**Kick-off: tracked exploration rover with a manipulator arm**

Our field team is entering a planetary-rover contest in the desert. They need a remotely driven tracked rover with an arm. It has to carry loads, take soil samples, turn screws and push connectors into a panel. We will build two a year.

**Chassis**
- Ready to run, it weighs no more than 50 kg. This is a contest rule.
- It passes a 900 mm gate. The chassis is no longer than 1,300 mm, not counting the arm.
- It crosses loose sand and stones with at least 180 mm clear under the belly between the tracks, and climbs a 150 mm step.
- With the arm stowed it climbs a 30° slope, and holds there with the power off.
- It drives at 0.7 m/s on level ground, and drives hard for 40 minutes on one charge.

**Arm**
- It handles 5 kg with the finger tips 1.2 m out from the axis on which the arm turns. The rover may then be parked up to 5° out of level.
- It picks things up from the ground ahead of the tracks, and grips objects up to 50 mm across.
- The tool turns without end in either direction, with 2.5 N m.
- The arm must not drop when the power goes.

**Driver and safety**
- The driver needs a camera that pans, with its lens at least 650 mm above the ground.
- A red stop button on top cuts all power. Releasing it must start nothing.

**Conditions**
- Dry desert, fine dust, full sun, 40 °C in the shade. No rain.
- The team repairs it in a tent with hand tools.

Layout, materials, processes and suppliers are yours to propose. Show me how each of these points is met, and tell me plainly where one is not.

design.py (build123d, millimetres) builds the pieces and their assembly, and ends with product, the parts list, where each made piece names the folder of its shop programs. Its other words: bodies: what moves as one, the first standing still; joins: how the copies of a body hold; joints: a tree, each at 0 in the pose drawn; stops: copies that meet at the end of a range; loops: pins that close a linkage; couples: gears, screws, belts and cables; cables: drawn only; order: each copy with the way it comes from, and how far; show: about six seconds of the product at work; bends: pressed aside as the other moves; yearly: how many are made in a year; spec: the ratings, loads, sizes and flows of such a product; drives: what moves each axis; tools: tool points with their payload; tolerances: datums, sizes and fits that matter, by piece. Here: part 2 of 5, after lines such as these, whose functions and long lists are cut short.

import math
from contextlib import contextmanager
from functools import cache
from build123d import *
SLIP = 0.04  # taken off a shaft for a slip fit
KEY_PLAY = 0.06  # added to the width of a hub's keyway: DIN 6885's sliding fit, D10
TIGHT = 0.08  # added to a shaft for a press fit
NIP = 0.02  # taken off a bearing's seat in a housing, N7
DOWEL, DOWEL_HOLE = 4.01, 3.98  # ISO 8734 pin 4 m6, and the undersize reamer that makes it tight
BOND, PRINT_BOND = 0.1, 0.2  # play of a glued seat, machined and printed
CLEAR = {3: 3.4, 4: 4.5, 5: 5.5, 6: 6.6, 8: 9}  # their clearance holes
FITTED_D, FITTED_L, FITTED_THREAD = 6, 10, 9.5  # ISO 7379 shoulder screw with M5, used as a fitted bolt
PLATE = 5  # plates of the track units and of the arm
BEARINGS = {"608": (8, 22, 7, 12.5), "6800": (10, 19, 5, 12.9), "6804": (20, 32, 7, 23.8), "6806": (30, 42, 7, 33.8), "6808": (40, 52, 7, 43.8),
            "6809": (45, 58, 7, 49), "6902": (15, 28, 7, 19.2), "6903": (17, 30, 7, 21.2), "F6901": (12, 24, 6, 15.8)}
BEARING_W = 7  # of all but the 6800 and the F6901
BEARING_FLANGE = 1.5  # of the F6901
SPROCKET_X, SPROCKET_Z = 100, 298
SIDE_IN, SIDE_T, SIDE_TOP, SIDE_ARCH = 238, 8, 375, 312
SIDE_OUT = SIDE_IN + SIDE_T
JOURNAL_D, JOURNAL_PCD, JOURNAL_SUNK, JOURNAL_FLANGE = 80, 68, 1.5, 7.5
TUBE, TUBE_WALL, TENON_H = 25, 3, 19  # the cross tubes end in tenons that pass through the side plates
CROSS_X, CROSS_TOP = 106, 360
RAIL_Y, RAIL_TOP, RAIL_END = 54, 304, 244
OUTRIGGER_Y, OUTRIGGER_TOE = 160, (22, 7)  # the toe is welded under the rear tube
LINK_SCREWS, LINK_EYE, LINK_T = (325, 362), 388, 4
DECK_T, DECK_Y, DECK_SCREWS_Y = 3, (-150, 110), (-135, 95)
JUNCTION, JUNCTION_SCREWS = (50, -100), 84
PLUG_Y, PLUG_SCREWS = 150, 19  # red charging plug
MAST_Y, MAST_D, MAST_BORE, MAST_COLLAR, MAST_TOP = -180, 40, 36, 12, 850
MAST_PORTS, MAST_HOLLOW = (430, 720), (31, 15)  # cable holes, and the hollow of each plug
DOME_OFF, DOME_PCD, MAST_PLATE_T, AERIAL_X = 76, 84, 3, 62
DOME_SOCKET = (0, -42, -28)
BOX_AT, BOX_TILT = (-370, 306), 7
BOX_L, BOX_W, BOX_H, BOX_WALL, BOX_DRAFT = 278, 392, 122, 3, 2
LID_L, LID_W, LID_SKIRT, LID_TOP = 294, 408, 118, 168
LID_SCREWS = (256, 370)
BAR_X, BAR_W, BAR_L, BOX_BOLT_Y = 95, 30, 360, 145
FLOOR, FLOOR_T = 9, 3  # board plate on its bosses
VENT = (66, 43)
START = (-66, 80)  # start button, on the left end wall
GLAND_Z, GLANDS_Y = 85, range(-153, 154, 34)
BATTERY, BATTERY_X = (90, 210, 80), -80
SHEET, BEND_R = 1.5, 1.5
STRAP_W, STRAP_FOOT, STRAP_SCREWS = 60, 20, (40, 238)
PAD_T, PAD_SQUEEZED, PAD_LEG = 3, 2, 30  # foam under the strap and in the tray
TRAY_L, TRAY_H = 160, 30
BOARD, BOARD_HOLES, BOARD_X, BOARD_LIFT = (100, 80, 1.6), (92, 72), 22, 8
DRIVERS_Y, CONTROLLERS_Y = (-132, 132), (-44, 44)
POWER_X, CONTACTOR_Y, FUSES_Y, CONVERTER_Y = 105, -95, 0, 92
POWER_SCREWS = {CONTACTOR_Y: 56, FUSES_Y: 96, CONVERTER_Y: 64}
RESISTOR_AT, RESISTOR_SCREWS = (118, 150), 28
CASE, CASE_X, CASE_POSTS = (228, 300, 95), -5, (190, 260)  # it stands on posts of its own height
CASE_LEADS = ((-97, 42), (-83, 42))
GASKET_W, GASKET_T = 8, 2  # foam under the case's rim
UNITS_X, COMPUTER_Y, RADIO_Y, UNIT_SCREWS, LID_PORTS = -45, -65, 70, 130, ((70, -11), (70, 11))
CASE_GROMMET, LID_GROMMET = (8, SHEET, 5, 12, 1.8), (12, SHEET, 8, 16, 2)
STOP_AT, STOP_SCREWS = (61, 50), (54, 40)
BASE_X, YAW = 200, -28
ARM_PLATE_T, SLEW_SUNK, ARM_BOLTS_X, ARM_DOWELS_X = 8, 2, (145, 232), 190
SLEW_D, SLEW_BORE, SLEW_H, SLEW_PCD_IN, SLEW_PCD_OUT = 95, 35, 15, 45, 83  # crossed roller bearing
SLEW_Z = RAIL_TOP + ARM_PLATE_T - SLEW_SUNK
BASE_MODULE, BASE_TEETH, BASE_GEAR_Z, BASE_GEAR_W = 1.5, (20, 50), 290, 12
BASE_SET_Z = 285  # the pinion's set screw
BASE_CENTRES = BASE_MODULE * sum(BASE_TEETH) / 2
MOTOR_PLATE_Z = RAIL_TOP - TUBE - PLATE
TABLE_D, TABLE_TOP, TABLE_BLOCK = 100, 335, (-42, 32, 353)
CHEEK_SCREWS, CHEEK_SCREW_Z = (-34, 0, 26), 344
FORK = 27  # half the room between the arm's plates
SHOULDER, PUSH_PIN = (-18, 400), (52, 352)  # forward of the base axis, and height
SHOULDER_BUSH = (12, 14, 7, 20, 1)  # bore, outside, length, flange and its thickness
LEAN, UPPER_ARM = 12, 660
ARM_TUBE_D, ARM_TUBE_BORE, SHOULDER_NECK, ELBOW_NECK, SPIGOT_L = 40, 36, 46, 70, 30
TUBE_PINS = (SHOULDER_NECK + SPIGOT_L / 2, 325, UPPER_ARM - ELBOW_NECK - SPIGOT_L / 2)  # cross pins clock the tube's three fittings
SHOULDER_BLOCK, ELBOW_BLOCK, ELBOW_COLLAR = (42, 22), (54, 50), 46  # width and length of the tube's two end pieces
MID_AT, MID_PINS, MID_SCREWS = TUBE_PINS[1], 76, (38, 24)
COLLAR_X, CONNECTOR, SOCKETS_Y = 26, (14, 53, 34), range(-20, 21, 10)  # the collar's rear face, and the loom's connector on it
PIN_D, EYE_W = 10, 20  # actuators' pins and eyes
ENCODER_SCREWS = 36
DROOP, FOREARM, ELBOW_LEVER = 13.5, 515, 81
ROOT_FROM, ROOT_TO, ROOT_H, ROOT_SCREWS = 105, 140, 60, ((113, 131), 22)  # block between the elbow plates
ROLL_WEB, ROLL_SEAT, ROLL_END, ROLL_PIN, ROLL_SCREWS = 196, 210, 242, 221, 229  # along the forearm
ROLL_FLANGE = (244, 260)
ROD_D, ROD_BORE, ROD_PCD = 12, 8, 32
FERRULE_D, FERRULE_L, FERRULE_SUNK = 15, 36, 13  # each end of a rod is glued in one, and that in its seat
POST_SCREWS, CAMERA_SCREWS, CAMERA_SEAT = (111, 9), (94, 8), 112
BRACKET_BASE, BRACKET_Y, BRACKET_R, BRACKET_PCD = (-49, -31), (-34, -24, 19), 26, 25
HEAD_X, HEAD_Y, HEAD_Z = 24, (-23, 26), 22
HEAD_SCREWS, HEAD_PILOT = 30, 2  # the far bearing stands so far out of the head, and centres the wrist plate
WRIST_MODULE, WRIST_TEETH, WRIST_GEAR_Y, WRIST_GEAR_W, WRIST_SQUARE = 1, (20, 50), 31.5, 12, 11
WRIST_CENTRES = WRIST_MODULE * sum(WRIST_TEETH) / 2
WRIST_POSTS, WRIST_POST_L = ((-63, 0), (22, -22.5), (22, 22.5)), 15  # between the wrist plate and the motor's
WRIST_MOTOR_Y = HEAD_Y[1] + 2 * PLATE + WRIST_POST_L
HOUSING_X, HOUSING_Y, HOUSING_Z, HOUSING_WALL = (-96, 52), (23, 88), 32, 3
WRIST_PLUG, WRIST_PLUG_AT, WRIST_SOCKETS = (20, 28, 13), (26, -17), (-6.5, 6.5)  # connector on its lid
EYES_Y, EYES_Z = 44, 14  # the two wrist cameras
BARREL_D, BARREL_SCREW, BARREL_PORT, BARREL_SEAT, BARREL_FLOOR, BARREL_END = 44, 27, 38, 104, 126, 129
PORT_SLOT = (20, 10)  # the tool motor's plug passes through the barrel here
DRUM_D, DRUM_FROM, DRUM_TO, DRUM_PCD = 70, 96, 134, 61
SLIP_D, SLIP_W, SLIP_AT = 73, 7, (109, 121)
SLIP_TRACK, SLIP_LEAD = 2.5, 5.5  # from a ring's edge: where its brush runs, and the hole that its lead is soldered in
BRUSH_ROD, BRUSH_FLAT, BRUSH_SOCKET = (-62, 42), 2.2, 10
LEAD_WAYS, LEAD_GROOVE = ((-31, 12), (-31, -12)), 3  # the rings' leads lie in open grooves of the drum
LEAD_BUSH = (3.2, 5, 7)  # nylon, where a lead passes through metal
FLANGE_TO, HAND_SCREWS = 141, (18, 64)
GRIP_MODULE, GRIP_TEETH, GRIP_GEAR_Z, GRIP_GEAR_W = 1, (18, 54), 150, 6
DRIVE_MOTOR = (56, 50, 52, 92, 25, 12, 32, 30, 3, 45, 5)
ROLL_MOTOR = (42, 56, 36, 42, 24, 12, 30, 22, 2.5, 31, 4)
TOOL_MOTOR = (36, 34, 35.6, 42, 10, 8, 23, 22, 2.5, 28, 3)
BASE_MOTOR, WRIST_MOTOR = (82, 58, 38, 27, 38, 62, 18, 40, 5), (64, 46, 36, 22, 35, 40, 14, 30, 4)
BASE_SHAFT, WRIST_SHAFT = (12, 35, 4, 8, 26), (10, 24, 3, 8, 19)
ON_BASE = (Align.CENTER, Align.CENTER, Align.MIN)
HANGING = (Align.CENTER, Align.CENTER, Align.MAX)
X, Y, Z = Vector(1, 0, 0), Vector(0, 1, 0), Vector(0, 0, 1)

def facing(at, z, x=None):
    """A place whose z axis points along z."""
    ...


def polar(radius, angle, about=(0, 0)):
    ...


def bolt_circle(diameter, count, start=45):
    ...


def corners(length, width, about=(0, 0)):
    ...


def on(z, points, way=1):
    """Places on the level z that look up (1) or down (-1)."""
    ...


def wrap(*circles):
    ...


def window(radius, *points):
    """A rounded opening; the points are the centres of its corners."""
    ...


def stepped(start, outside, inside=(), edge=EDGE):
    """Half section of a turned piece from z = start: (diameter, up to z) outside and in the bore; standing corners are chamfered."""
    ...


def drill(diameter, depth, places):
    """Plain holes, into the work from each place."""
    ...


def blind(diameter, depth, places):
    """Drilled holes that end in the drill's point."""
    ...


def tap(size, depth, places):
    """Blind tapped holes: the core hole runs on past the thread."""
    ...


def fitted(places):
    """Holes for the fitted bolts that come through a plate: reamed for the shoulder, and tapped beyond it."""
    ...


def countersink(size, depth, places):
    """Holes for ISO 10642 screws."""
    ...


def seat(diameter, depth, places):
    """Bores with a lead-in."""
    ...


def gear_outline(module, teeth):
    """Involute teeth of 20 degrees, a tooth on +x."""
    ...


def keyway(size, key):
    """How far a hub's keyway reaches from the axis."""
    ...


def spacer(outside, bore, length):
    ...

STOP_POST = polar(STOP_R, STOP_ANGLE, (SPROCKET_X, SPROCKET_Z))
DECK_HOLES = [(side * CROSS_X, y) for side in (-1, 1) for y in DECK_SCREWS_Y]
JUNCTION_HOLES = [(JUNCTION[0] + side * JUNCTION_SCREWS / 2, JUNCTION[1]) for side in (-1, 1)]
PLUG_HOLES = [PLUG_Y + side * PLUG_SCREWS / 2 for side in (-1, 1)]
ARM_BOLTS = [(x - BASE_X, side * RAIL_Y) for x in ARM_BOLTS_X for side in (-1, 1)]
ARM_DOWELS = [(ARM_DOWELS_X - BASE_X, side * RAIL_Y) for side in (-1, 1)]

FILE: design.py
@cache
def make_side_plate():
    """y is the height, z points outward."""
    with BuildPart() as plate:
        with BuildSketch():
            add(wrap((-SPROCKET_X, SPROCKET_Z, 45), (SPROCKET_X, SPROCKET_Z, 45), (CROSS_X + 10, SIDE_TOP - 10, 10), (-CROSS_X - 10, SIDE_TOP - 10, 10)))
            add(window(15, (-38, SIDE_ARCH - 15), (38, SIDE_ARCH - 15), (44, 240), (-44, 240)), mode=Mode.SUBTRACT)
            for side in (-1, 1):
                with Locations((side * SPROCKET_X, SPROCKET_Z)):  # the motor's shaft comes up through this slot
                    Rectangle(DRIVE_MOTOR[5] + 1, 50, align=(Align.CENTER, Align.MAX), mode=Mode.SUBTRACT)
                with Locations((side * CROSS_X, CROSS_TOP - TENON_H / 2)):
                    Rectangle(TUBE + 0.3, TENON_H + 0.3, mode=Mode.SUBTRACT)
                add(window(4, (18 * side, 325), (42 * side, 325), (18 * side, 349)), mode=Mode.SUBTRACT)
                add(window(4, (24 * side, 363), (80 * side, 363), (80 * side, 359), (32 * side, 357)), mode=Mode.SUBTRACT)
        extrude(amount=SIDE_T)
        for side in (-1, 1):
            centre = (side * SPROCKET_X, SPROCKET_Z)
            drill(JOURNAL_D, JOURNAL_SUNK, on(SIDE_T, [centre]))
            drill(DRIVE_MOTOR[7] + 0.1, SIDE_T, on(SIDE_T, [centre]))
            countersink(5, SIDE_T, on(SIDE_T - JOURNAL_SUNK, [(centre[0] + x, centre[1] + y) for x, y in bolt_circle(DRIVE_MOTOR[9], 4)]))
            drill(5, SIDE_T, on(SIDE_T, [(centre[0] + x, centre[1] + y) for x, y in bolt_circle(JOURNAL_PCD, 4)]))
            drill(8.2, SIDE_T, on(SIDE_T, [(side * STOP_POST[0], STOP_POST[1])]))
        drill(5, SIDE_T, on(SIDE_T, [(0, z) for z in LINK_SCREWS]))
    return plate.part


def square_tube(start, end):
    """The tube's section on y-z at x = start, to be extruded to x = end."""
    return Plane.YZ.offset(start) * Face(Wire.make_rect(TUBE, TUBE), [Wire.make_rect(TUBE - 2 * TUBE_WALL, TUBE - 2 * TUBE_WALL)]), end - start


def cross_tube(rear):
    with BuildPart() as tube:
        extrude(*square_tube(-SIDE_OUT, SIDE_OUT), dir=X)
        with Locations(*[(side * (SIDE_IN + SIDE_T / 2), 0, TUBE / 2 - TENON_H) for side in (-1, 1)]):
            Box(SIDE_T, TUBE, TUBE, align=HANGING, mode=Mode.SUBTRACT)
        drill(3, TUBE_WALL, on(TUBE / 2, [(y, 0) for y in DECK_SCREWS_Y]))
        if rear:
            drill(CLEAR[8], TUBE, on(TUBE / 2, [(MAST_Y, 0)]))
            drill(3, TUBE_WALL, on(TUBE / 2, [(y, 0) for y in PLUG_HOLES]))
    return tube.part


def make_front_tube():
    return cross_tube(rear=False)


def make_rear_tube():
    return cross_tube(rear=True)


@cache
def make_rail():
    with BuildPart() as rail:
        extrude(*square_tube(-CROSS_X - TUBE / 2 - 6, RAIL_END), dir=X)
        drill(CLEAR[5], TUBE, on(TUBE / 2, [(x, 0) for x in (*ARM_BOLTS_X, ARM_DOWELS_X)]))
    return rail.part


@cache
def make_frame_post():
    with BuildPart() as post:
        extrude(*square_tube(0, CROSS_TOP - TUBE - RAIL_TOP), dir=X)
        drill(3, TUBE_WALL, on(TUBE / 2, [(TUBE / 2, 0)]))  # vents the weld
    return post.part


def in_box(x, z):
    """A point of the rear box, in the rover's x and z."""
    return polar(z, BOX_TILT + 90, polar(x, BOX_TILT, BOX_AT))


@cache
def make_outrigger():
    root, tail, under = -CROSS_X - TUBE / 2, -BAR_X - BAR_W / 2 - 8, CROSS_TOP - TUBE
    toe, sole = root + OUTRIGGER_TOE[0], under - OUTRIGGER_TOE[1]
    with BuildPart() as plate:
        with BuildSketch() as outline:
            Polygon((root, sole), (toe, sole), (toe, under), (root, under), (root, CROSS_TOP), in_box(BOX_L / 2 + 9, 28), in_box(BOX_L / 2 + 7, -PLATE),
                    in_box(tail, -PLATE), in_box(tail, -PLATE - 14), in_box(BOX_L / 2 + 30, -PLATE - 30), align=None)
            fillet(outline.vertices().filter_by(lambda v: v.X < root - 1), 4)
            add(window(5, in_box(BOX_L / 2 + 26, 10), in_box(BOX_L / 2 + 28, -14), in_box(BOX_L / 2 + 70, 9)), mode=Mode.SUBTRACT)
        extrude(amount=PLATE / 2, both=True)
    return plate.part


@cache
def make_box_bar():
    with BuildPart() as bar:
        Box(BAR_W, BAR_L, PLATE, align=HANGING)
        drill(CLEAR[5], PLATE, on(0, [(0, -BOX_BOLT_Y), (0, BOX_BOLT_Y)]))
    return bar.part


@cache
def make_lifting_link():
    with BuildPart() as link:
        with BuildSketch():
            add(wrap((0, LINK_SCREWS[0], 11), (0, LINK_EYE, 12)))
            with Locations((0, sum(LINK_SCREWS) / 2)):
                SlotOverall(22, 9, rotation=90, mode=Mode.SUBTRACT)
            with Locations((0, LINK_EYE)):
                Circle(5, mode=Mode.SUBTRACT)
        extrude(amount=LINK_T)
        drill(CLEAR[5], LINK_T, on(LINK_T, [(0, z) for z in LINK_SCREWS]))
    return link.part


def make_deck():
    inner, (near, far) = CROSS_X - 20, DECK_Y
    with BuildPart() as deck:
        with BuildSketch():
            with Locations((0, (near + far) / 2)):
                RectangleRounded(2 * CROSS_X + TUBE, far - near, 8)
            add(window(6, (-inner, near + 22), (-20, near + 22), (-inner, -30)), mode=Mode.SUBTRACT)
            add(window(6, (inner, -55), (inner, far - 45), (-20, -55)), mode=Mode.SUBTRACT)
            add(window(6, (-inner, 10), (-45, -40), (inner - 20, far - 22), (-inner, far - 22)), mode=Mode.SUBTRACT)
        extrude(amount=DECK_T)
        drill(CLEAR[3], DECK_T, on(DECK_T, DECK_HOLES))
        drill(3, DECK_T, on(DECK_T, JUNCTION_HOLES))
    return deck.part


def mast_plug(size):
    with BuildPart() as plug:
        revolve(stepped(0, [(MAST_D + 2, MAST_COLLAR), (MAST_BORE - BOND, MAST_COLLAR + 28)]), Axis.Z)
        tap(size, 2 * size + 2, on(0, [(0, 0)], -1))
        drill(*MAST_HOLLOW, on(MAST_COLLAR + 28, [(0, 0)]))
    return plug.part


def make_mast_foot():
    return mast_plug(8)


def make_mast_cap():
    return mast_plug(6)


def make_mast():
    with BuildPart() as tube:
        top = MAST_TOP - MAST_COLLAR
        revolve(stepped(CROSS_TOP + MAST_COLLAR, [(MAST_D, top)], [(MAST_BORE, top)], edge=0), Axis.Z)
        drill(9, 6, [facing((0, MAST_D / 2, z), Y) for z in MAST_PORTS])
    return tube.part


def make_mast_plate():
    """Round the camera's axis; the mast stands at -y."""
    with BuildPart() as plate:
        with BuildSketch():
            Circle(64)
            add(wrap((0, -DOME_OFF, 21), (0, -20, 36)))
            add(wrap((AERIAL_X, 0, 8), (AERIAL_X - 12, 0, 13)))
            for start in (-25, 65, 155):
                SlotArc(Edge.make_circle(44, start_angle=start, end_angle=start + 50), 16, mode=Mode.SUBTRACT)
            Circle(22, mode=Mode.SUBTRACT)
        extrude(amount=MAST_PLATE_T)
        drill(CLEAR[6], MAST_PLATE_T, on(MAST_PLATE_T, [(0, -DOME_OFF), (AERIAL_X, 0)]))
        drill(CLEAR[3], MAST_PLATE_T, on(MAST_PLATE_T, bolt_circle(DOME_PCD, 4)))
    return plate.part


def make_dome_camera():
    """It hangs from z = 0."""
    with BuildPart() as camera:
        with BuildSketch(Plane.XZ):
            Polygon((0, 0), (0, -60), (26, -60), (30, -42), (50, -22), (53, 0), align=None)
        revolve(axis=Axis.Z)
        with Locations((0, 0, -78)):
            Sphere(35)
        with Locations(facing((30, 0, -82), X)):  # lens
            Cylinder(11, 6, align=ON_BASE)
        with Locations(DOME_SOCKET):  # keyed socket of its network and supply lead
            Box(14, 8.5, 20, align=HANGING, mode=Mode.SUBTRACT)
        drill(3, 8, on(0, bolt_circle(DOME_PCD, 4)))
    return camera.part


def make_aerial():
    """It hangs from z = 0 by its threaded coaxial socket."""
    with BuildPart() as aerial:
        revolve(stepped(-8, [(11, 0), (6, 10)]), Axis.Z)
        with Locations((0, 0, -8)):
            Sphere(5.4)
        with Locations(facing((0, 0, -8), (0.5, 0, -0.87))):
            Cylinder(5, 48, align=ON_BASE)
        drill(4, 4, on(10, [(0, 0)]))
    return aerial.part


def flanged_unit(length, width, high, screws, size, flange=3):
    """A bought unit in a closed case, with a screw hole in the flange at each end of x, and a socket for its leads at -y."""
    with BuildPart() as unit:
        with BuildSketch():
            RectangleRounded(screws + 2.5 * size, min(width, 24), 3)
        extrude(amount=flange)
        with BuildSketch():
            RectangleRounded(length, width, 4)
        extrude(amount=high)
        fillet(unit.edges().group_by(Axis.Z)[-1], 2)
        drill(CLEAR[size], flange, on(flange, [(-screws / 2, 0), (screws / 2, 0)]))
        with Locations((0, -width / 2, high / 2)):
            Box(length / 2, 6, 9, mode=Mode.SUBTRACT)
    return unit.part


def make_junction_box():
    return flanged_unit(72, 46, 22, JUNCTION_SCREWS, 3)


def make_charging_plug():
    with BuildPart() as plug:
        Box(48, 36, 16, align=ON_BASE)
        fillet(plug.edges().filter_by(Axis.X), 2)
        drill(CLEAR[3], 16, on(16, [(0, -PLUG_SCREWS / 2), (0, PLUG_SCREWS / 2)]))
        drill(10, 14, [facing((side * 24, y, 8), X * side) for side in (-1, 1) for y in (-8, 8)])
    return plug.part


# ================================================================ rear box
BOX_BOLTS = corners(2 * BAR_X, 2 * BOX_BOLT_Y)
LID_HOLES = corners(*LID_SCREWS)
POST_HOLES = corners(*CASE_POSTS, (CASE_X, 0))
STOP_HOLES = corners(*STOP_SCREWS, STOP_AT)[::3]
STRAP_HOLES = corners(*STRAP_SCREWS, (BATTERY_X, 0))
POWER_HOLES = [(POWER_X, y + side * span / 2) for y, span in POWER_SCREWS.items() for side in (-1, 1)] + [(RESISTOR_AT[0], RESISTOR_AT[1] + side * RESISTOR_SCREWS / 2) for side in (-1, 1)]
BOARD_POSTS = [hole for y in DRIVERS_Y + CONTROLLERS_Y for hole in corners(*BOARD_HOLES, (BOARD_X, y))]
UNIT_HOLES = [(UNITS_X + side * UNIT_SCREWS / 2, y) for y in (COMPUTER_Y, RADIO_Y) for side in (-1, 1)]
LEAD_PORT = (CASE_LEADS[1][0], -CASE[1] / 2 - 18)
LID_WAYS = [*LID_PORTS, LEAD_PORT]


def on_wall(y, z, inside=False, end=False):
    """A place on the box's sloping front wall, or on its right end wall, looking away from the wall."""
    slope = math.radians(BOX_DRAFT)
    place = facing(((BOX_W if end else BOX_L) / 2 + z * math.tan(slope), y, z), (math.cos(slope), 0, -math.sin(slope)), Y)
    return Rot(0, 0, -90 * end) * place * (Pos(0, 0, -BOX_WALL) * Rot(180, 0, 0) if inside else Pos())


def start_place(inside=False):
    return Rot(0, 0, 180) * on_wall(*START, inside, True)


def make_box():
    slope = math.radians(BOX_DRAFT)
    grown = lambda z, wall: 2 * (z * math.tan(slope) - wall / math.cos(slope))
    with BuildPart() as box:
        for floor, wall, mode in ((0, 0, Mode.ADD), (BOX_WALL, BOX_WALL, Mode.SUBTRACT)):
            for z in (floor, BOX_H):
                with BuildSketch(Plane.XY.offset(z)):
                    RectangleRounded(BOX_L + grown(z, wall), BOX_W + grown(z, wall), 7 - wall)
            loft(mode=mode)
        with Locations(*on(BOX_WALL, LID_HOLES)):  # corner pillars
            Cylinder(11, BOX_H - BOX_WALL, align=ON_BASE)
        with Locations(*on(BOX_WALL, BOX_BOLTS)):
            Cylinder(9, FLOOR - BOX_WALL, align=ON_BASE)
        with Locations(*[Rot(0, 0, turn) * on_wall(x, LID_SKIRT / 2 - 2, end=True) for x in (-10, 0, 10) for turn in (0, 180)]):  # ribs
            Box(3, LID_SKIRT - 10, 5)
        drill(CLEAR[5], FLOOR, on(FLOOR, BOX_BOLTS))
        drill(4, 16, on(BOX_H, LID_HOLES))
        drill(16.2, BOX_WALL + 1, [on_wall(y, GLAND_Z) for y in GLANDS_Y] + [on_wall(*VENT, end=True)])
        drill(19.2, BOX_WALL + 1, [start_place()])
    return box.part


def make_box_lid():
    with BuildPart() as lid:
        with BuildSketch(Plane.XY.offset(LID_SKIRT)):
            RectangleRounded(LID_L, LID_W, 10)
        extrude(amount=LID_TOP - LID_SKIRT)
        fillet(lid.edges().group_by(Axis.Z)[-1], 8)
        with Locations(*[facing((side * (LID_L / 2 + 2), y, LID_SKIRT + 20), Y) for side in (-1, 1) for y in (-165, 165)]):  # hinge and latch lugs
            Cylinder(8, 50)
        with BuildSketch(Plane.XY.offset(LID_SKIRT)):
            RectangleRounded(LID_L - 2 * BOX_WALL, LID_W - 2 * BOX_WALL, 7)
        extrude(amount=LID_TOP - LID_SKIRT - 8, mode=Mode.SUBTRACT)
        with BuildSketch(Plane.XY.offset(LID_SKIRT)):
            RectangleRounded(LID_L - 14, LID_W - 14, 4)
        extrude(amount=LID_TOP - LID_SKIRT - BOX_WALL, mode=Mode.SUBTRACT)
        with BuildSketch(Plane.XY.offset(BOX_H)):  # sealing land
            RectangleRounded(LID_L - 2, LID_W - 2, 9)
            RectangleRounded(LID_L - 14, LID_W - 14, 4, mode=Mode.SUBTRACT)
        extrude(amount=3)
        with Locations(*on(BOX_H, LID_HOLES)):
            Cylinder(7, LID_TOP - BOX_H - 1, align=ON_BASE)
        with Locations(*on(LID_TOP, LID_HOLES)):
            CounterBoreHole(CLEAR[4] / 2, 4.5, LID_TOP - BOX_H - 8)
        drill(CLEAR[4], BOX_WALL, on(LID_TOP, POST_HOLES))
        drill(LID_GROMMET[0], BOX_WALL, on(LID_TOP, LID_WAYS))
        drill(LID_GROMMET[3] + 2, BOX_WALL - LID_GROMMET[1], on(LID_TOP - BOX_WALL, LID_WAYS, -1))  # spot-faced to the grommets' groove
    return lid.part


def make_vent_plug():
    with BuildPart() as plug:
        revolve(stepped(-9, [(16, 0), (19, 5)], edge=1), Axis.Z)
    return plug.part


def make_start_bezel():
    with BuildPart() as bezel:
        revolve(stepped(-30, [(17.5, -16), (19, 0), (22, 2)], edge=0.6), Axis.Z)
        drill(14.6, 5, on(2, [(0, 0)]))
        with Locations((-4, 0, -30), (4, 0, -30)):  # its two tags
            Box(0.8, 2.8, 7, align=HANGING)
    return bezel.part


@cache
def make_board_carrier():
    """Holds a track driver and a controller above the board plate."""
    apart = DRIVERS_Y[1] - CONTROLLERS_Y[1]
    middles = [(0, side * apart / 2) for side in (-1, 1)]
    holes = [hole for middle in middles for hole in corners(*BOARD_HOLES, middle)]
    with BuildPart() as carrier:
        with BuildSketch():
            RectangleRounded(BOARD[0], BOARD[1] + apart, 4)
            with Locations(*middles):
                RectangleRounded(BOARD[0] - 14, BOARD[1] - 14, 8, mode=Mode.SUBTRACT)
        extrude(amount=2)
        with Locations(*holes):
            Cylinder(3.5, BOARD_LIFT, align=ON_BASE)
        drill(CLEAR[3], BOARD_LIFT, on(BOARD_LIFT, holes))
    return carrier.part


def make_board_plate():
    with BuildPart() as plate:
        with BuildSketch():
            RectangleRounded(BOX_L - 14, BOX_W - 44, 6)
            with Locations(*[(BOARD_X, y) for y in DRIVERS_Y + CONTROLLERS_Y]):
                RectangleRounded(82, 72, 8, mode=Mode.SUBTRACT)
            with Locations((BATTERY_X, -56), (BATTERY_X, 56)):
                RectangleRounded(76, 100, 8, mode=Mode.SUBTRACT)
            for y, span in POWER_SCREWS.items():
                with Locations((POWER_X, y)):
                    RectangleRounded(34, span - 20, 8, mode=Mode.SUBTRACT)
            for side in (-1, 1):
                with Locations((-55, side * 149)):
                    RectangleRounded(44, 32, 8, mode=Mode.SUBTRACT)
        extrude(amount=FLOOR_T)
        drill(CLEAR[5], FLOOR_T, on(FLOOR_T, BOX_BOLTS))
        drill(3, FLOOR_T, on(FLOOR_T, STRAP_HOLES + POWER_HOLES + BOARD_POSTS))
    return plate.part


def make_battery():
    with BuildPart() as pack:
        Box(*BATTERY, align=ON_BASE)
        fillet(pack.edges(), 4)
    return pack.part


def foam_wrap(span, width):
    """A strip across a face of the pack, which lies on z = 0, and down both its sides."""
    with BuildPart() as pad:
        with BuildSketch(Plane.YZ) as section:
            with Locations((0, -PAD_LEG)):
                Rectangle(span + 2 * PAD_T, PAD_LEG + PAD_T, align=(Align.CENTER, Align.MIN))
                Rectangle(span, PAD_LEG, align=(Align.CENTER, Align.MIN), mode=Mode.SUBTRACT)
            fillet(section.vertices().group_by(Axis.Y)[-1], PAD_T)
        extrude(amount=width / 2 - 5, both=True)
    return pad.part


def make_battery_pad():
    return foam_wrap(BATTERY[1], STRAP_W)


def make_tray_liner():
    return foam_wrap(BATTERY[0], TRAY_L)


TRAY_INSIDE, TRAY_END = BATTERY[0] / 2 + PAD_SQUEEZED, BATTERY[1] / 2 + PAD_SQUEEZED + SHEET / 2 + STRAP_FOOT


def make_battery_tray():
    """Its walls hold the pack fore and aft, and its two tongues lie under the strap's feet."""
    with BuildPart() as tray:
        with BuildSketch(Plane.XZ) as section:
            Rectangle(2 * (TRAY_INSIDE + SHEET), TRAY_H, align=(Align.CENTER, Align.MIN))
            fillet(section.vertices().group_by(Axis.Y)[0], BEND_R + SHEET)
            with Locations((0, SHEET)):
                RectangleRounded(2 * TRAY_INSIDE, 2 * TRAY_H, BEND_R, align=(Align.CENTER, Align.MIN), mode=Mode.SUBTRACT)
        extrude(amount=TRAY_L / 2, both=True)
        Box(STRAP_W, 2 * TRAY_END, SHEET, align=ON_BASE)
        drill(CLEAR[3], SHEET, on(SHEET, corners(*STRAP_SCREWS)))
    return tray.part


STRAP_INSIDE = (BATTERY[1] / 2 + PAD_SQUEEZED, BATTERY[2] + 2 * PAD_SQUEEZED)


def make_battery_strap():
    half, high = (size + SHEET / 2 for size in STRAP_INSIDE)
    with BuildPart() as strap:
        with BuildSketch(Plane.YZ):
            with BuildLine():
                FilletPolyline((-half - STRAP_FOOT, SHEET / 2), (-half, SHEET / 2), (-half, high), (half, high), (half, SHEET / 2), (half + STRAP_FOOT, SHEET / 2), radius=BEND_R + SHEET / 2)
                offset(amount=SHEET / 2, side=Side.BOTH)
            make_face()
            Rectangle(2 * (half + STRAP_FOOT), 4 * high, mode=Mode.INTERSECT)
        extrude(amount=STRAP_W / 2, both=True)
        drill(CLEAR[3], SHEET, on(SHEET, corners(*STRAP_SCREWS)))
    return strap.part


def bare_board():
    with BuildPart() as board:
        with BuildSketch():
            RectangleRounded(*BOARD[:2], 3)
        extrude(amount=BOARD[2])
        drill(3.2, BOARD[2], on(BOARD[2], corners(*BOARD_HOLES)))
    return board.part


@cache
def make_track_driver():
    return bare_board()


@cache
def make_controller():
    return bare_board()


def make_contactor():
    return flanged_unit(42, 42, 52, POWER_SCREWS[CONTACTOR_Y], 3)


def make_fuse_block():
    return flanged_unit(82, 44, 34, POWER_SCREWS[FUSES_Y], 3)


def make_converter():
    return flanged_unit(50, 44, 22, POWER_SCREWS[CONVERTER_Y], 3)


def make_resistor():
    return flanged_unit(20, 14, 14, RESISTOR_SCREWS, 3)


def make_computer():
    return flanged_unit(114, 100, 50, UNIT_SCREWS, 4)


def make_radio():
    return flanged_unit(114, 70, 28, UNIT_SCREWS, 4)


def make_upper_case():
    """A top with four walls folded down. Computer and radio hang under the top, which spreads their heat."""
    length, width, high = CASE
    outer = BEND_R + SHEET
    with BuildPart() as case:
        for plane, span, depth in ((Plane.XZ, length, width), (Plane.YZ, width, length)):
            with BuildSketch(plane) as section:
                Rectangle(span, high, align=(Align.CENTER, Align.MIN))
                fillet(section.vertices().group_by(Axis.Y)[-1], outer)
                with Locations((0, -outer)):
                    RectangleRounded(span - 2 * SHEET, high - SHEET + outer, BEND_R, align=(Align.CENTER, Align.MIN), mode=Mode.SUBTRACT)
            extrude(amount=depth / 2 - outer, both=True)
        drill(CLEAR[4], SHEET, on(high, [(x - CASE_X, y) for x, y in POST_HOLES + STOP_HOLES + UNIT_HOLES]))
        drill(CASE_GROMMET[0], SHEET, [facing((x - CASE_X, -width / 2, z), -Y) for x, z in CASE_LEADS])
    return case.part


@cache
def make_corner_seal():
    """The bead that closes a corner of the upper case, toward +x and +y."""
    outer, neck = BEND_R + SHEET, CASE[2] - BEND_R - SHEET
    with BuildPart() as bead:
        with BuildSketch(Plane.XZ):
            add(wrap((0, 0, outer), (0, neck, outer)))
            add(wrap((0, 0, BEND_R), (0, neck, BEND_R)), mode=Mode.SUBTRACT)
            Rectangle(outer, CASE[2], align=(Align.MIN, Align.MIN), mode=Mode.INTERSECT)
        revolve(axis=Axis.Z, revolution_arc=90)
    return bead.part


def make_case_gasket():
    with BuildPart() as gasket:
        with BuildSketch():
            RectangleRounded(CASE[0] - SHEET + GASKET_W, CASE[1] - SHEET + GASKET_W, 5)
            Rectangle(CASE[0] - SHEET - GASKET_W, CASE[1] - SHEET - GASKET_W, mode=Mode.SUBTRACT)
        extrude(amount=GASKET_T)
    return gasket.part


def make_stop_base():
    with BuildPart() as base:
        with BuildSketch():
            RectangleRounded(66, 66, 5)
        extrude(amount=30)
        with BuildSketch(Plane.XY.offset(2.5)):
            RectangleRounded(63, 61, 3)
        extrude(amount=30, mode=Mode.SUBTRACT)
        with Locations(*on(0, corners(*STOP_SCREWS))):
            Cylinder(4.2, 9, align=ON_BASE)
        drill(4, 9, on(9, corners(*STOP_SCREWS)))
        drill(8, 66, [facing((33, 0, 18), X)])
    return base.part


def make_stop_lid():
    with BuildPart() as lid:
        with BuildSketch(Plane.XY.offset(30)):
            RectangleRounded(70, 70, 5)
        extrude(amount=23)
        fillet(lid.edges().group_by(Axis.Z)[-1], 2)
        with BuildSketch(Plane.XY.offset(30)):
            RectangleRounded(63, 61, 3)
        extrude(amount=20, mode=Mode.SUBTRACT)
        drill(22, 3, on(53, [(0, 0)]))
        drill(6, 1.5, on(53, corners(55, 55)))
    return lid.part


def make_stop_collar():
    with BuildPart() as collar:
        revolve(stepped(22, [(30, 50), (22, 53), (29.5, 64)], edge=0), Axis.Z)  # with the contact block under the lid
        drill(18.3, 12, on(64, [(0, 0)]))
    return collar.part


def make_stop_button():
    with BuildPart() as button:
        revolve(stepped(57, [(18, 73), (40, 88)], edge=0), Axis.Z)
        fillet(button.edges().group_by(Axis.Z)[-1], 6)
    return button.part


# ================================================================ arm base: round the base axis, z is the height
ENCODER_HOLES = [(-ENCODER_SCREWS / 2, 0), (ENCODER_SCREWS / 2, 0)]
BASE_MOTOR_HOLES = corners(BASE_MOTOR[7], BASE_MOTOR[7], (-BASE_CENTRES, 0))
SLEW_SCREWS = bolt_circle(SLEW_PCD_OUT, 8, 22.5)


def make_arm_plate():
    """The slewing ring's recess and the seat of the pinion's upper bearing fix the gears' centres."""
    rear, front = (x - BASE_X for x in ARM_BOLTS_X)
    with BuildPart() as plate:
        with BuildSketch():
            add(window(9, (rear, -RAIL_Y), (front, -RAIL_Y), (front + 11, -20), (front + 11, 20), (front, RAIL_Y), (rear, RAIL_Y), (rear - 7, 0)))
            Circle(34.5, mode=Mode.SUBTRACT)  # clear of the ring that turns
        extrude(amount=ARM_PLATE_T)
        seat(SLEW_D + SLIP, SLEW_SUNK, on(ARM_PLATE_T, [(0, 0)]))
        drill(BEARINGS["F6901"][1] - NIP / 2, ARM_PLATE_T, on(ARM_PLATE_T, [(-BASE_CENTRES, 0)]))
        drill(CLEAR[5], ARM_PLATE_T, on(ARM_PLATE_T, ARM_BOLTS))
        drill(DOWEL_HOLE, ARM_PLATE_T, on(ARM_PLATE_T, ARM_DOWELS))
        drill(4, ARM_PLATE_T, on(ARM_PLATE_T, SLEW_SCREWS))
    return plate.part


def make_motor_plate():
    """Two dowels from the arm plate put it, with its motor and encoder, under the base axis."""
    rear, front = (x - BASE_X for x in ARM_BOLTS_X)
    with BuildPart() as plate:
        with BuildSketch():
            add(window(9, (rear, -RAIL_Y), (front, -RAIL_Y), (front, RAIL_Y), (rear, RAIL_Y), BASE_MOTOR_HOLES[1], BASE_MOTOR_HOLES[0]))
            for side in (-1, 1):
                add(window(7, (-16, 34 * side), (26, 34 * side), (26, 38 * side), (-16, 38 * side)), mode=Mode.SUBTRACT)
            add(window(5, (21, -15), (29, -15), (29, 15), (21, 15)), mode=Mode.SUBTRACT)
        extrude(amount=PLATE)
        drill(CLEAR[5], PLATE, on(PLATE, ARM_BOLTS))
        drill(DOWEL + SLIP, PLATE, on(PLATE, ARM_DOWELS))
        drill(14.1, PLATE, on(PLATE, [(0, 0)]))
        drill(BASE_MOTOR[6] + 0.1, PLATE, on(PLATE, [(-BASE_CENTRES, 0)]))
        countersink(5, PLATE, on(PLATE, BASE_MOTOR_HOLES))
        drill(3, PLATE, on(PLATE, [(y, x) for x, y in ENCODER_HOLES]))
    return plate.part


def make_base_gear():
    with BuildPart() as gear:
        revolve(stepped(MOTOR_PLATE_Z + 0.5, [(12, BASE_GEAR_Z), (56, SLEW_Z), (SLEW_BORE - SLIP, SLEW_Z + 4)]), Axis.Z)
        extrude(Plane.XY.offset(BASE_GEAR_Z) * gear_outline(BASE_MODULE, BASE_TEETH[1]), BASE_GEAR_W, dir=Z)
        drill(CLEAR[4], SLEW_Z - BASE_GEAR_Z, on(SLEW_Z, bolt_circle(SLEW_PCD_IN, 4, 0)))
        blind(25, 13, on(SLEW_Z + 4, [(0, 0)]))
        drill(6.1, 3, on(MOTOR_PLATE_Z + 0.5, [(0, 0)], -1))  # encoder's magnet
    return gear.part


def make_base_pinion():
    hub, top, (bore, _, key, *_) = MOTOR_PLATE_Z + PLATE + 1, BASE_GEAR_Z + BASE_GEAR_W, BASE_SHAFT
    with BuildPart() as pinion:
        revolve(stepped(hub, [(22, BASE_GEAR_Z + 1)]), Axis.Z)
        extrude(Plane.XY.offset(BASE_GEAR_Z) * gear_outline(BASE_MODULE, BASE_TEETH[0]), BASE_GEAR_W, dir=Z)
        drill(bore, top - hub, on(top, [(0, 0)]))
        with Locations((keyway(bore, key) / 2, 0, top)):
            Box(keyway(bore, key), key + KEY_PLAY, top - hub, align=HANGING, mode=Mode.SUBTRACT)
        drill(4, 11, [facing((-11, 0, BASE_SET_Z), -X)])
    return pinion.part


CHEEK_BOLTS = [facing((x, side * FORK, CHEEK_SCREW_Z), Y * side) for x in CHEEK_SCREWS[::2] for side in (-1, 1)]


def make_turntable():
    under, (rear, front, top) = SLEW_Z + SLEW_H, TABLE_BLOCK
    with BuildPart() as table:
        revolve(stepped(under - 4, [(SLEW_BORE - SLIP, under), (58, under + 2), (TABLE_D + 2, TABLE_TOP)]), Axis.Z)
        with BuildSketch(Plane.XY.offset(TABLE_TOP)):
            with Locations(((rear + front) / 2, 0)):
                RectangleRounded(front - rear, 2 * FORK, 3)
        extrude(amount=top - TABLE_TOP)
        with Locations(*on(top, bolt_circle(SLEW_PCD_IN, 4))):
            CounterBoreHole(CLEAR[4] / 2, 4, top - TABLE_TOP)
        blind(25, 22, on(under - 4, [(0, 0)], -1))
        tap(5, 9, [facing((CHEEK_SCREWS[1], side * FORK, CHEEK_SCREW_Z), Y * side) for side in (-1, 1)])
        fitted(CHEEK_BOLTS)
    return table.part


@cache
def make_shoulder_cheek():
    """x forward, y is the height."""
    sole, (rear, front, _) = TABLE_TOP + 8, TABLE_BLOCK
    with BuildPart() as cheek:
        with BuildSketch():
            add(wrap((rear + 2, sole, 8), (8, sole, 8), (*SHOULDER, 24)))
            add(wrap((-10, sole, 8), (front - 2, sole, 8), (*PUSH_PIN, 14), (-10, PUSH_PIN[1] + 6, 10)))
        extrude(amount=PLATE / 2, both=True)
        drill(SHOULDER_BUSH[1], PLATE, on(PLATE / 2, [SHOULDER]))
        drill(PIN_D, PLATE, on(PLATE / 2, [PUSH_PIN]))
        drill(FITTED_D, PLATE, on(PLATE / 2, [(x, CHEEK_SCREW_Z) for x in CHEEK_SCREWS[::2]]))
        drill(CLEAR[5], PLATE, on(PLATE / 2, [(CHEEK_SCREWS[1], CHEEK_SCREW_Z)]))
        drill(3, PLATE, on(PLATE / 2, [(SHOULDER[0], SHOULDER[1] + x) for x, _ in ENCODER_HOLES]))
    return cheek.part

@cache
def make_encoder_cap():
    with BuildPart() as cap:
        with BuildSketch():
            SlotCenterToCenter(ENCODER_SCREWS, 9)
        extrude(amount=3)
        Cylinder(14, 9, align=ON_BASE)
        chamfer(cap.edges().group_by(Axis.Z)[-1], 1)
        drill(20, 5, on(0, [(0, 0)], -1))
        drill(5, 4, on(9, [(0, 0)]))
        drill(CLEAR[3], 3, on(3, ENCODER_HOLES))
    return cap.part


@cache
def make_encoder():
    with BuildPart() as module:
        with Locations((0, 0, 5)):
            Cylinder(10, 1.6, align=HANGING)
            Box(5, 4, 3.4, align=HANGING)
    return module.part


@cache
def make_pivot_shaft():
    half = FORK + PLATE - 0.5
    with BuildPart() as shaft:
        revolve(stepped(-half, [(12, half)]), Axis.Z)
        drill(6.1, 3, on(half, [(0, 0)]))  # encoder's magnet
        with Locations((11.5, 0, 0)):  # flat for the set screw
            Box(12, 12, 10, mode=Mode.SUBTRACT)
    return shaft.part


# ================================================================ upper arm
END_HALF, SHOULDER_BOSS, ELBOW_BOSS = FORK - 2.5, FORK - SHOULDER_BUSH[4] - 0.1, FORK - BEARING_FLANGE


def arm_end(neck, collar, block, boss, boss_d, radius=19):
    """The pivot lies on y and the tube toward +z: a block, a collar, and a spigot that is glued and pinned in the tube."""
    with BuildPart() as end:
        with BuildSketch(Plane.XZ):
            Circle(radius)
            Polygon((-radius, 0), (radius, 0), (block[0] / 2, block[1] / 2), (block[0] / 2, block[1]), (-block[0] / 2, block[1]), (-block[0] / 2, block[1] / 2), align=None)
        extrude(amount=END_HALF, both=True)
        revolve(stepped(block[1] - 2, [(collar, neck), (ARM_TUBE_BORE - BOND, neck + SPIGOT_L)]), Axis.Z)
        with Locations(Rot(90, 0, 0)):
            Cylinder(boss_d / 2, 2 * boss)
            Hole(6)
        blind(25, neck + SPIGOT_L - 26, on(neck + SPIGOT_L, [(0, 0)]))
        drill(5, radius + 1, [facing((-radius - 1, 0, 0), -X)])
        drill(DOWEL_HOLE, ARM_TUBE_D, [facing((ARM_TUBE_D / 2, 0, neck + SPIGOT_L / 2), X)])
    return end.part


def make_shoulder_end():
    return arm_end(SHOULDER_NECK, ARM_TUBE_D, SHOULDER_BLOCK, SHOULDER_BOSS, SHOULDER_BUSH[3])


def make_elbow_end():
    return arm_end(ELBOW_NECK, ELBOW_COLLAR, ELBOW_BLOCK, ELBOW_BOSS, 15.5)


def make_arm_tube():
    top = UPPER_ARM - ELBOW_NECK
    with BuildPart() as tube:
        revolve(stepped(SHOULDER_NECK, [(ARM_TUBE_D, top)], [(ARM_TUBE_BORE, top)], edge=0), Axis.Z)
        drill(DOWEL + SLIP, ARM_TUBE_D, [facing((ARM_TUBE_D / 2, 0, z), X) for z in TUBE_PINS])
    return tube.part


MID_HOLES = corners(*MID_SCREWS)


def make_mid_collar():
    with BuildPart() as collar:
        with BuildSketch():
            RectangleRounded(2 * COLLAR_X, 2 * FORK, 2)
        extrude(amount=20, both=True)
        revolve(stepped(18, [(48, 47)]), Axis.Z)
        seat(ARM_TUBE_D + BOND, 67, on(47, [(0, 0)]))
        tap(5, 9, [facing((x, side * FORK, z), Y * side) for x, z in MID_HOLES for side in (-1, 1)])
        drill(DOWEL_HOLE, 2 * COLLAR_X, [facing((COLLAR_X, 0, 0), X)])
    return collar.part


@cache
def make_mid_plate():
    with BuildPart() as plate:
        with BuildSketch():
            add(wrap((-MID_PINS, 0, 15), (*MID_HOLES[0], 10), (*MID_HOLES[2], 10), (MID_PINS, 0, 15), (*MID_HOLES[3], 10), (*MID_HOLES[1], 10)))
        extrude(amount=PLATE)
        drill(PIN_D, PLATE, on(PLATE, [(-MID_PINS, 0), (MID_PINS, 0)]))
        countersink(5, PLATE, on(PLATE, MID_HOLES))
    return plate.part


def make_loom_connector():
    with BuildPart() as connector:
        Box(*CONNECTOR, align=(Align.MAX, Align.CENTER, Align.CENTER))
        with Locations(*[(-CONNECTOR[0] / 2, y, side * CONNECTOR[2] / 2) for y in SOCKETS_Y for side in (-1, 1)]):  # keyed sockets
            Box(11.5, 8.5, 8, mode=Mode.SUBTRACT)
    return connector.part


PIN_GROOVE = 2 * (FORK + PLATE) + 0.2


@cache
def make_actuator_pin():
    with BuildPart() as pin:
        revolve(stepped(-2.5, [(15, 0), (PIN_D - SLIP, PIN_GROOVE), (8, PIN_GROOVE + 1.05), (PIN_D - SLIP, PIN_GROOVE + 3.5)]), Axis.Z)  # groove for DIN 6799
    return pin.part


@cache
def make_pin_spacer():
    return spacer(15, PIN_D + 0.1, FORK - EYE_W / 2 - 0.15)


# ================================================================ forearm: from the elbow
ROOT_HOLES = [(x, side * ROOT_SCREWS[1]) for x in ROOT_SCREWS[0] for side in (-1, 1)]
POST_HOLES_ON_ARM = [(POST_SCREWS[0], side * POST_SCREWS[1]) for side in (-1, 1)]
CAMERA_HOLES = [(CAMERA_SCREWS[0], side * CAMERA_SCREWS[1]) for side in (-1, 1)]
ROD_SEATS = bolt_circle(ROD_PCD, 3, -90)  # up, and to the left
ROD_FROM, ROD_TO = ROLL_FLANGE[1] - FERRULE_SUNK, FOREARM + BRACKET_BASE[1] - 1


@cache
def make_elbow_plate():
    nose = (ROOT_TO - 10, ROOT_H / 2 - 10)
    with BuildPart() as plate:
        with BuildSketch():
            add(wrap((-ELBOW_LEVER, 0, 16), (nose[0], -nose[1], 10), (*nose, 10)))
            add(window(4, (66, -8), (82, 0), (66, 8)), mode=Mode.SUBTRACT)
        extrude(amount=PLATE)
        drill(BEARINGS["F6901"][1] - NIP / 2, PLATE, on(PLATE, [(0, 0)]))
        drill(PIN_D, PLATE, on(PLATE, [(-ELBOW_LEVER, 0)]))
        drill(3, PLATE, on(PLATE, ENCODER_HOLES))
        countersink(4, PLATE, on(PLATE, ROOT_HOLES))
    return plate.part


def make_root_block():
    """z along the forearm, x up."""
    with BuildPart() as block:
        with BuildSketch(Plane.XY.offset(ROOT_FROM)):
            RectangleRounded(ROOT_H, 2 * FORK, 1)
        extrude(amount=ROOT_TO - ROOT_FROM)
        seat(48, ROOT_TO - ROOT_FROM, on(ROOT_TO, [(0, 0)]))
        tap(4, 8, [facing((x, side * FORK, z), Y * side) for z, x in ROOT_HOLES for side in (-1, 1)])
        drill(4, 10, [facing((ROOT_H / 2, y, z), X) for z, y in POST_HOLES_ON_ARM])
    return block.part


def make_roll_housing():
    with BuildPart() as housing:
        revolve(stepped(ROOT_FROM + 3, [(48 + TIGHT, ROOT_TO), (52, 186), (48, ROLL_END)],
                        [(ROLL_MOTOR[0] + 0.6, ROLL_WEB), (ROLL_MOTOR[7] + 0.1, ROLL_WEB + 4), (39.6, ROLL_SEAT), (BEARINGS["6806"][1] - NIP, ROLL_END)]), Axis.Z)
        drill(CLEAR[4], 4, on(ROLL_WEB + 4, bolt_circle(ROLL_MOTOR[9], 4)))
        drill(CLEAR[4], 48, [facing((24, 0, ROLL_PIN), X)])
        drill(3.6, 48, [facing((0, 24, ROLL_SCREWS), Y)])
    return housing.part


def make_roll_spacer():
    with BuildPart() as ring:
        revolve(stepped(ROLL_SEAT + BEARING_W, [(BEARINGS["6806"][1] - NIP - SLIP, ROLL_END - BEARING_W)], [(35, ROLL_END - BEARING_W)]), Axis.Z)
        drill(CLEAR[4], 42, [facing((21, 0, ROLL_PIN), X)])
        drill(3, 42, [facing((0, 21, ROLL_SCREWS), Y)])
    return ring.part


def make_roll_spindle():
    with BuildPart() as spindle:
        revolve(stepped(ROLL_SEAT - 4, [(30, ROLL_SEAT - 1.6), (28.6, ROLL_SEAT), (30, ROLL_END), (33.4, ROLL_FLANGE[0]), (56, ROLL_FLANGE[1])]), Axis.Z)  # groove for DIN 471
        blind(ROLL_MOTOR[5], 24, on(ROLL_SEAT - 4, [(0, 0)], -1))
        seat(FERRULE_D, FERRULE_SUNK, on(ROLL_FLANGE[1], ROD_SEATS))
        drill(DOWEL_HOLE, 30, [facing((15, 0, ROLL_PIN), X)])
    return spindle.part


@cache
def make_ferrule():
    return spacer(FERRULE_D - BOND, ROD_D + BOND, FERRULE_L)


def make_camera_post():
    """x along the forearm, z up."""
    seat_z = ROOT_H / 2
    with BuildPart() as post:
        with BuildSketch(Plane.XZ) as side:
            Polygon((ROOT_FROM, seat_z), (146, seat_z), (149, 44), (180, 47), (180, 53), (148, 53), (135, 96), (137, CAMERA_SEAT), (82, CAMERA_SEAT), (82, CAMERA_SEAT - 6),
                    (116, CAMERA_SEAT - 6), (120, 92), (131, 52), (124, seat_z + 8), (ROOT_FROM, seat_z + 8), align=None)
            fillet(side.vertices(), 1.5)
        extrude(amount=15, both=True)
        drill(CLEAR[4], 8, on(seat_z + 8, POST_HOLES_ON_ARM))
        drill(7.5, 10, on(CAMERA_SEAT, POST_HOLES_ON_ARM))  # for the driver
        drill(CLEAR[4], 6, on(CAMERA_SEAT, CAMERA_HOLES))
    return post.part


def make_arm_camera():
    with BuildPart() as camera:
        with Locations((CAMERA_SCREWS[0] + 12, 0, CAMERA_SEAT)):
            Box(36, 64, 24, align=ON_BASE)
        fillet(camera.edges().filter_by(Axis.Y), 4)
        with Locations(facing((CAMERA_SCREWS[0] + 30, 0, CAMERA_SEAT + 13), X)):
            Cylinder(8, 5, align=ON_BASE)
        drill(4, 8, on(CAMERA_SEAT, CAMERA_HOLES, -1))
    return camera.part


def make_wrist_bracket():
    """Round the wrist's axis, x along the forearm, z up."""
    (rear, front), (outer, inner, far) = BRACKET_BASE, BRACKET_Y
    with BuildPart() as bracket:
        with BuildSketch(Plane.XZ.offset(-outer)):
            Circle(BRACKET_R)
            Rectangle(-rear, 2 * BRACKET_R, align=(Align.MAX, Align.CENTER))
        extrude(amount=outer - inner)
        with Locations((rear, outer, 0)):
            Box(front - rear, far - outer, 2 * BRACKET_R, align=(Align.MIN, Align.MIN, Align.CENTER))
        drill(FERRULE_D, front - rear, [facing((rear, y, z), -X) for z, y in ROD_SEATS])
        seat(18, inner - outer, [facing((0, outer, 0), -Y)])
        drill(3, inner - outer, [facing((x, outer, z), -Y) for x, z in bolt_circle(BRACKET_PCD, 4)])
    return bracket.part


WRIST_GROOVE = WRIST_GEAR_Y + WRIST_GEAR_W + 0.05
WRIST_SQUARE_SPAN, WRIST_SHAFT_END = (HEAD_Y[1] + HEAD_PILOT - 0.3, WRIST_GROOVE - 0.8), WRIST_MOTOR_Y - PLATE + 0.5


def make_wrist_shaft():
    """z is the wrist's axis, to the left. It is fast in the bracket, and carries the gear on a square and the encoder's magnet."""
    outer, (start, stop) = BRACKET_Y[0], WRIST_SQUARE_SPAN
    with BuildPart() as shaft:
        revolve(stepped(outer - 4, [(34, outer), (18 - SLIP, HEAD_Y[0]), (15, stop), (10, WRIST_GROOVE), (8, WRIST_GROOVE + 1.05), (10, WRIST_SHAFT_END)]), Axis.Z)  # groove for DIN 6799
        with BuildSketch(Plane.XY.offset(start)):
            Circle(10)
            Rectangle(WRIST_SQUARE - SLIP, WRIST_SQUARE - SLIP, mode=Mode.SUBTRACT)
        extrude(amount=stop - start, mode=Mode.SUBTRACT)
        drill(6.1, 3, on(WRIST_SHAFT_END, [(0, 0)]))
        countersink(3, 4, on(outer - 4, bolt_circle(BRACKET_PCD, 4), -1))
    return shaft.part


def make_wrist_gear():
    """It stands still with the forearm, and the motor's pinion walks round it."""
    boss = HEAD_Y[1] + HEAD_PILOT
    with BuildPart() as gear:
        revolve(stepped(boss, [(19, WRIST_GEAR_Y + 1)]), Axis.Z)
        extrude(Plane.XY.offset(WRIST_GEAR_Y) * gear_outline(WRIST_MODULE, WRIST_TEETH[1]), WRIST_GEAR_W, dir=Z)
        Box(WRIST_SQUARE, WRIST_SQUARE, WRIST_SHAFT_END, align=ON_BASE, mode=Mode.SUBTRACT)
        drill(9, WRIST_GEAR_W, on(WRIST_GEAR_Y + WRIST_GEAR_W, bolt_circle(30, 4, 0)))
    return gear.part


def make_wrist_pinion():
    bore, _, key, *_ = WRIST_SHAFT
    with BuildPart() as pinion:
        extrude(gear_outline(WRIST_MODULE, WRIST_TEETH[0]), WRIST_GEAR_W, dir=Z)
        drill(bore - NIP, WRIST_GEAR_W, on(WRIST_GEAR_W, [(0, 0)]))
        with Locations((keyway(bore, key) / 2, 0, 0)):
            Box(keyway(bore, key), key + KEY_PLAY, WRIST_GEAR_W, align=ON_BASE, mode=Mode.SUBTRACT)
    return pinion.part


# ================================================================ wrist and hand: z toward the finger tips, x forward, y to the right
HOUSING_PORTS = [(34, -EYES_Y), (-79, -EYES_Y)]
HEAD_HOLES = corners(HEAD_SCREWS, HEAD_SCREWS)
WRIST_MOTOR_HOLES = corners(WRIST_MOTOR[7], WRIST_MOTOR[7], (-WRIST_CENTRES, 0))
FLOOR_HOLES = WRIST_MOTOR_HOLES[:2]
HOUSING_SCREWS = [(x, z) for x in (HOUSING_X[0] + 5, HOUSING_X[1] - 5) for z in (5 - HOUSING_Z, HOUSING_Z - 5)]


def make_wrist_head():
    near, far = -HEAD_Y[0], -HEAD_Y[1]
    with BuildPart() as head:
        with BuildSketch(Plane.XZ.offset(-near)) as side:
            Rectangle(2 * HEAD_X, 2 * HEAD_Z)
            fillet(side.vertices().group_by(Axis.Y)[0], 9)
        extrude(amount=near - far)
        revolve(stepped(HEAD_Z - 2, [(38 - SLIP, HEAD_Z + 10)]), Axis.Z)
        seat(BEARINGS["6902"][1] - NIP, BEARING_W, [facing((0, near, 0), Y)])
        seat(BEARINGS["6902"][1] - NIP, BEARING_W - HEAD_PILOT, [facing((0, far, 0), -Y)])
        drill(25, near - far, [facing((0, near, 0), Y)])
        tap(4, 9, [facing((x, far, z), -Y) for x, z in HEAD_HOLES])
        tap(4, 8, [facing((side * 19, 0, BARREL_SCREW), X * side) for side in (-1, 1)])
    return head.part


def gear_case_outline():
    """Of the two plates between which the wrist's gears run: x forward, y toward the finger tips."""
    rear, upper, lower = WRIST_POSTS
    return wrap((*rear, 6), (*FLOOR_HOLES[0], 6), (*upper, 6), (*lower, 6), (*FLOOR_HOLES[1], 6))


def make_wrist_plate():
    with BuildPart() as plate:
        extrude(gear_case_outline(), PLATE, dir=Z)
        drill(BEARINGS["6902"][1], PLATE, on(PLATE, [(0, 0)]))
        drill(BEARINGS["6800"][1] - NIP / 2, PLATE, on(PLATE, [(-WRIST_CENTRES, 0)]))
        countersink(4, PLATE, on(PLATE, HEAD_HOLES) + on(0, WRIST_POSTS, -1))
        drill(4, PLATE, on(PLATE, FLOOR_HOLES))
    return plate.part


def make_wrist_motor_plate():
    with BuildPart() as plate:
        with BuildSketch():
            add(gear_case_outline())
            Circle(10 + BOND, mode=Mode.SUBTRACT)  # the encoder's seat, and the way for its lead
            Rectangle(30, 5, align=(Align.MIN, Align.CENTER), mode=Mode.SUBTRACT)
        extrude(amount=PLATE)
        drill(WRIST_MOTOR[6] + 0.1, PLATE, on(PLATE, [(-WRIST_CENTRES, 0)]))
        countersink(4, PLATE, on(0, WRIST_MOTOR_HOLES, -1))
        drill(CLEAR[4], PLATE, on(PLATE, WRIST_POSTS))
    return plate.part


def brush_rod_section(play=0):
    """A flat toward +x clocks the rod in the housing, and the holder on the rod."""
    return Circle(3 + play, mode=Mode.PRIVATE) & Pos(BRUSH_FLAT + play - 5, 0) * Rectangle(10, 10, mode=Mode.PRIVATE)


BRUSH_SEAT = Pos(BRUSH_ROD[0], -BRUSH_ROD[1]) * brush_rod_section(PRINT_BOND / 2)


def make_wrist_housing():
    (rear, front), (floor, rim) = HOUSING_X, HOUSING_Y
    with BuildPart() as housing:
        with BuildSketch(Plane.XZ.offset(floor)):
            with Locations(((rear + front) / 2, 0)):
                RectangleRounded(front - rear, 2 * HOUSING_Z, 3)
        extrude(amount=rim - floor)
        with BuildSketch(Plane.XZ.offset(floor + HOUSING_WALL)):
            with Locations(((rear + front) / 2, 0)):
                Rectangle(front - rear - 2 * HOUSING_WALL, 2 * (HOUSING_Z - HOUSING_WALL))
            with Locations(*HOUSING_SCREWS):
                Rectangle(9, 9, mode=Mode.SUBTRACT)
        extrude(amount=rim, mode=Mode.SUBTRACT)
        with Locations((BRUSH_ROD[0], -floor, HOUSING_Z)):  # boss of the brush rod's socket
            Box(13, WRIST_MOTOR_Y - floor - 2, BRUSH_SOCKET + 2, align=(Align.CENTER, Align.MAX, Align.MAX))
        with Locations((0, -floor, 0)):  # the head passes through the floor
            Box(2 * HEAD_X + 0.6, 2 * HOUSING_WALL, 2 * HEAD_Z + 0.6, mode=Mode.SUBTRACT)
        drill(CLEAR[4], HOUSING_WALL, [facing((x, -floor, z), Y) for x, z in FLOOR_HOLES])
        drill(2.3, 10, [facing((x, -rim, z), -Y) for x, z in HOUSING_SCREWS])
        drill(12.2, HOUSING_WALL, [facing((front, -EYES_Y, side * EYES_Z), X) for side in (-1, 1)])
        extrude(Pos(0, 0, HOUSING_Z) * BRUSH_SEAT, BRUSH_SOCKET, dir=-Z, mode=Mode.SUBTRACT)
        drill(8, HOUSING_WALL, on(HOUSING_Z, HOUSING_PORTS))  # cable ways
    return housing.part


def make_wrist_lid():
    rear, front = HOUSING_X
    with BuildPart() as lid:
        with BuildSketch():
            with Locations(((rear + front) / 2, 0)):
                RectangleRounded(front - rear, 2 * HOUSING_Z, 3)
            with Locations((WRIST_PLUG_AT[0], WRIST_PLUG_AT[1] - 6)):  # for the connector's tails
                RectangleRounded(WRIST_PLUG[0] - 4, 12, 2, mode=Mode.SUBTRACT)
        extrude(amount=HOUSING_WALL)
        drill(3.2, HOUSING_WALL, on(HOUSING_WALL, HOUSING_SCREWS))
    return lid.part


def make_wrist_connector():
    with BuildPart() as connector:
        Box(*WRIST_PLUG, align=ON_BASE)
        with Locations(*[(WRIST_PLUG[0] / 2, y, WRIST_PLUG[2] / 2) for y in WRIST_SOCKETS]):  # keyed sockets
            Box(8, 11.5, 8.5, mode=Mode.SUBTRACT)
    return connector.part


@cache
def make_wrist_camera():
    with BuildPart() as camera:
        revolve(stepped(-9, [(12, 0), (16, 10), (23, 28), (17, 44)], edge=1), Axis.Z)
        drill(11, 2, on(44, [(0, 0)]))
    return camera.part


def make_barrel():
    with BuildPart() as barrel:
        revolve(stepped(HEAD_Z, [(BARREL_D, BARREL_SEAT - 2), (43.4, BARREL_SEAT), (40, BARREL_END)], [(38, HEAD_Z + 11), (TOOL_MOTOR[0] + 0.4, BARREL_FLOOR), (TOOL_MOTOR[7] + 0.1, BARREL_END)]), Axis.Z)
        drill(CLEAR[3], BARREL_END - BARREL_FLOOR, on(BARREL_END, bolt_circle(TOOL_MOTOR[9], 4)))
        drill(CLEAR[4], BARREL_D, [facing((BARREL_D / 2, 0, BARREL_SCREW), X)])
        with BuildSketch(Plane.XZ):
            with Locations((0, BARREL_PORT)):
                SlotOverall(*PORT_SLOT)
        extrude(amount=BARREL_D, mode=Mode.SUBTRACT)
    return barrel.part


def make_retainer():
    with BuildPart() as washer:
        with BuildSketch(Plane.XY.offset(BARREL_END)):
            Circle(21.7)
            Circle(6, mode=Mode.SUBTRACT)
        extrude(amount=3)
        countersink(3, 3, on(BARREL_END + 3, bolt_circle(TOOL_MOTOR[9], 4)))
    return washer.part


def make_drum():
    bore = BEARINGS["6808"][1] - NIP
    with BuildPart() as drum:
        revolve(stepped(DRUM_FROM, [(DRUM_D - 8, DRUM_FROM + 4), (DRUM_D + TIGHT, DRUM_TO)], [(bore, BARREL_SEAT + BEARING_W), (bore - 3, BARREL_END - BEARING_W), (bore, DRUM_TO)], edge=1), Axis.Z)
        tap(3, 9, on(DRUM_TO, bolt_circle(DRUM_PCD, 4)))
        for (x, y), level in zip(LEAD_WAYS, SLIP_AT):  # a ring goes on with its lead soldered in, which trails in the groove
            with BuildSketch(Plane.YZ.offset(x + LEAD_GROOVE / 2)):
                with Locations((y, DRUM_TO)):
                    SlotCenterToCenter(2 * (DRUM_TO - level - SLIP_LEAD + 1), LEAD_GROOVE, rotation=90)
            extrude(amount=-10, mode=Mode.SUBTRACT)
    return drum.part


@cache
def make_slip_ring():
    with BuildPart() as ring:
        revolve(stepped(0, [(SLIP_D, SLIP_W)], [(DRUM_D, SLIP_W)], edge=0.3), Axis.Z)
        drill(1.2, 3, [facing((SLIP_D / 2, 0, SLIP_LEAD), X)])
    return ring.part


def make_tool_flange():
    hub = GRIP_GEAR_Z - 0.3  # it backs the gripper's screw when the fingers are forced open
    with BuildPart() as flange:
        revolve(stepped(DRUM_TO - 1.5, [(BEARINGS["6808"][1] - NIP - SLIP, DRUM_TO), (76, FLANGE_TO), (20, hub)], [(TOOL_MOTOR[5], hub)]), Axis.Z)
        countersink(3, FLANGE_TO - DRUM_TO, on(FLANGE_TO, bolt_circle(DRUM_PCD, 4)))
        drill(4, FLANGE_TO - DRUM_TO, on(FLANGE_TO, corners(*HAND_SCREWS)))
        drill(LEAD_BUSH[1] + BOND, FLANGE_TO - DRUM_TO, on(FLANGE_TO, LEAD_WAYS))
        drill(5, 10, [facing((10, 0, FLANGE_TO + 4), X)])
    return flange.part


HOLDER_Z = (SLIP_AT[0] - 4, SLIP_AT[1] + SLIP_W + 3)
BRUSH_FLATS = ((HOUSING_Z - BRUSH_SOCKET, HOUSING_Z + 0.5), HOLDER_Z)
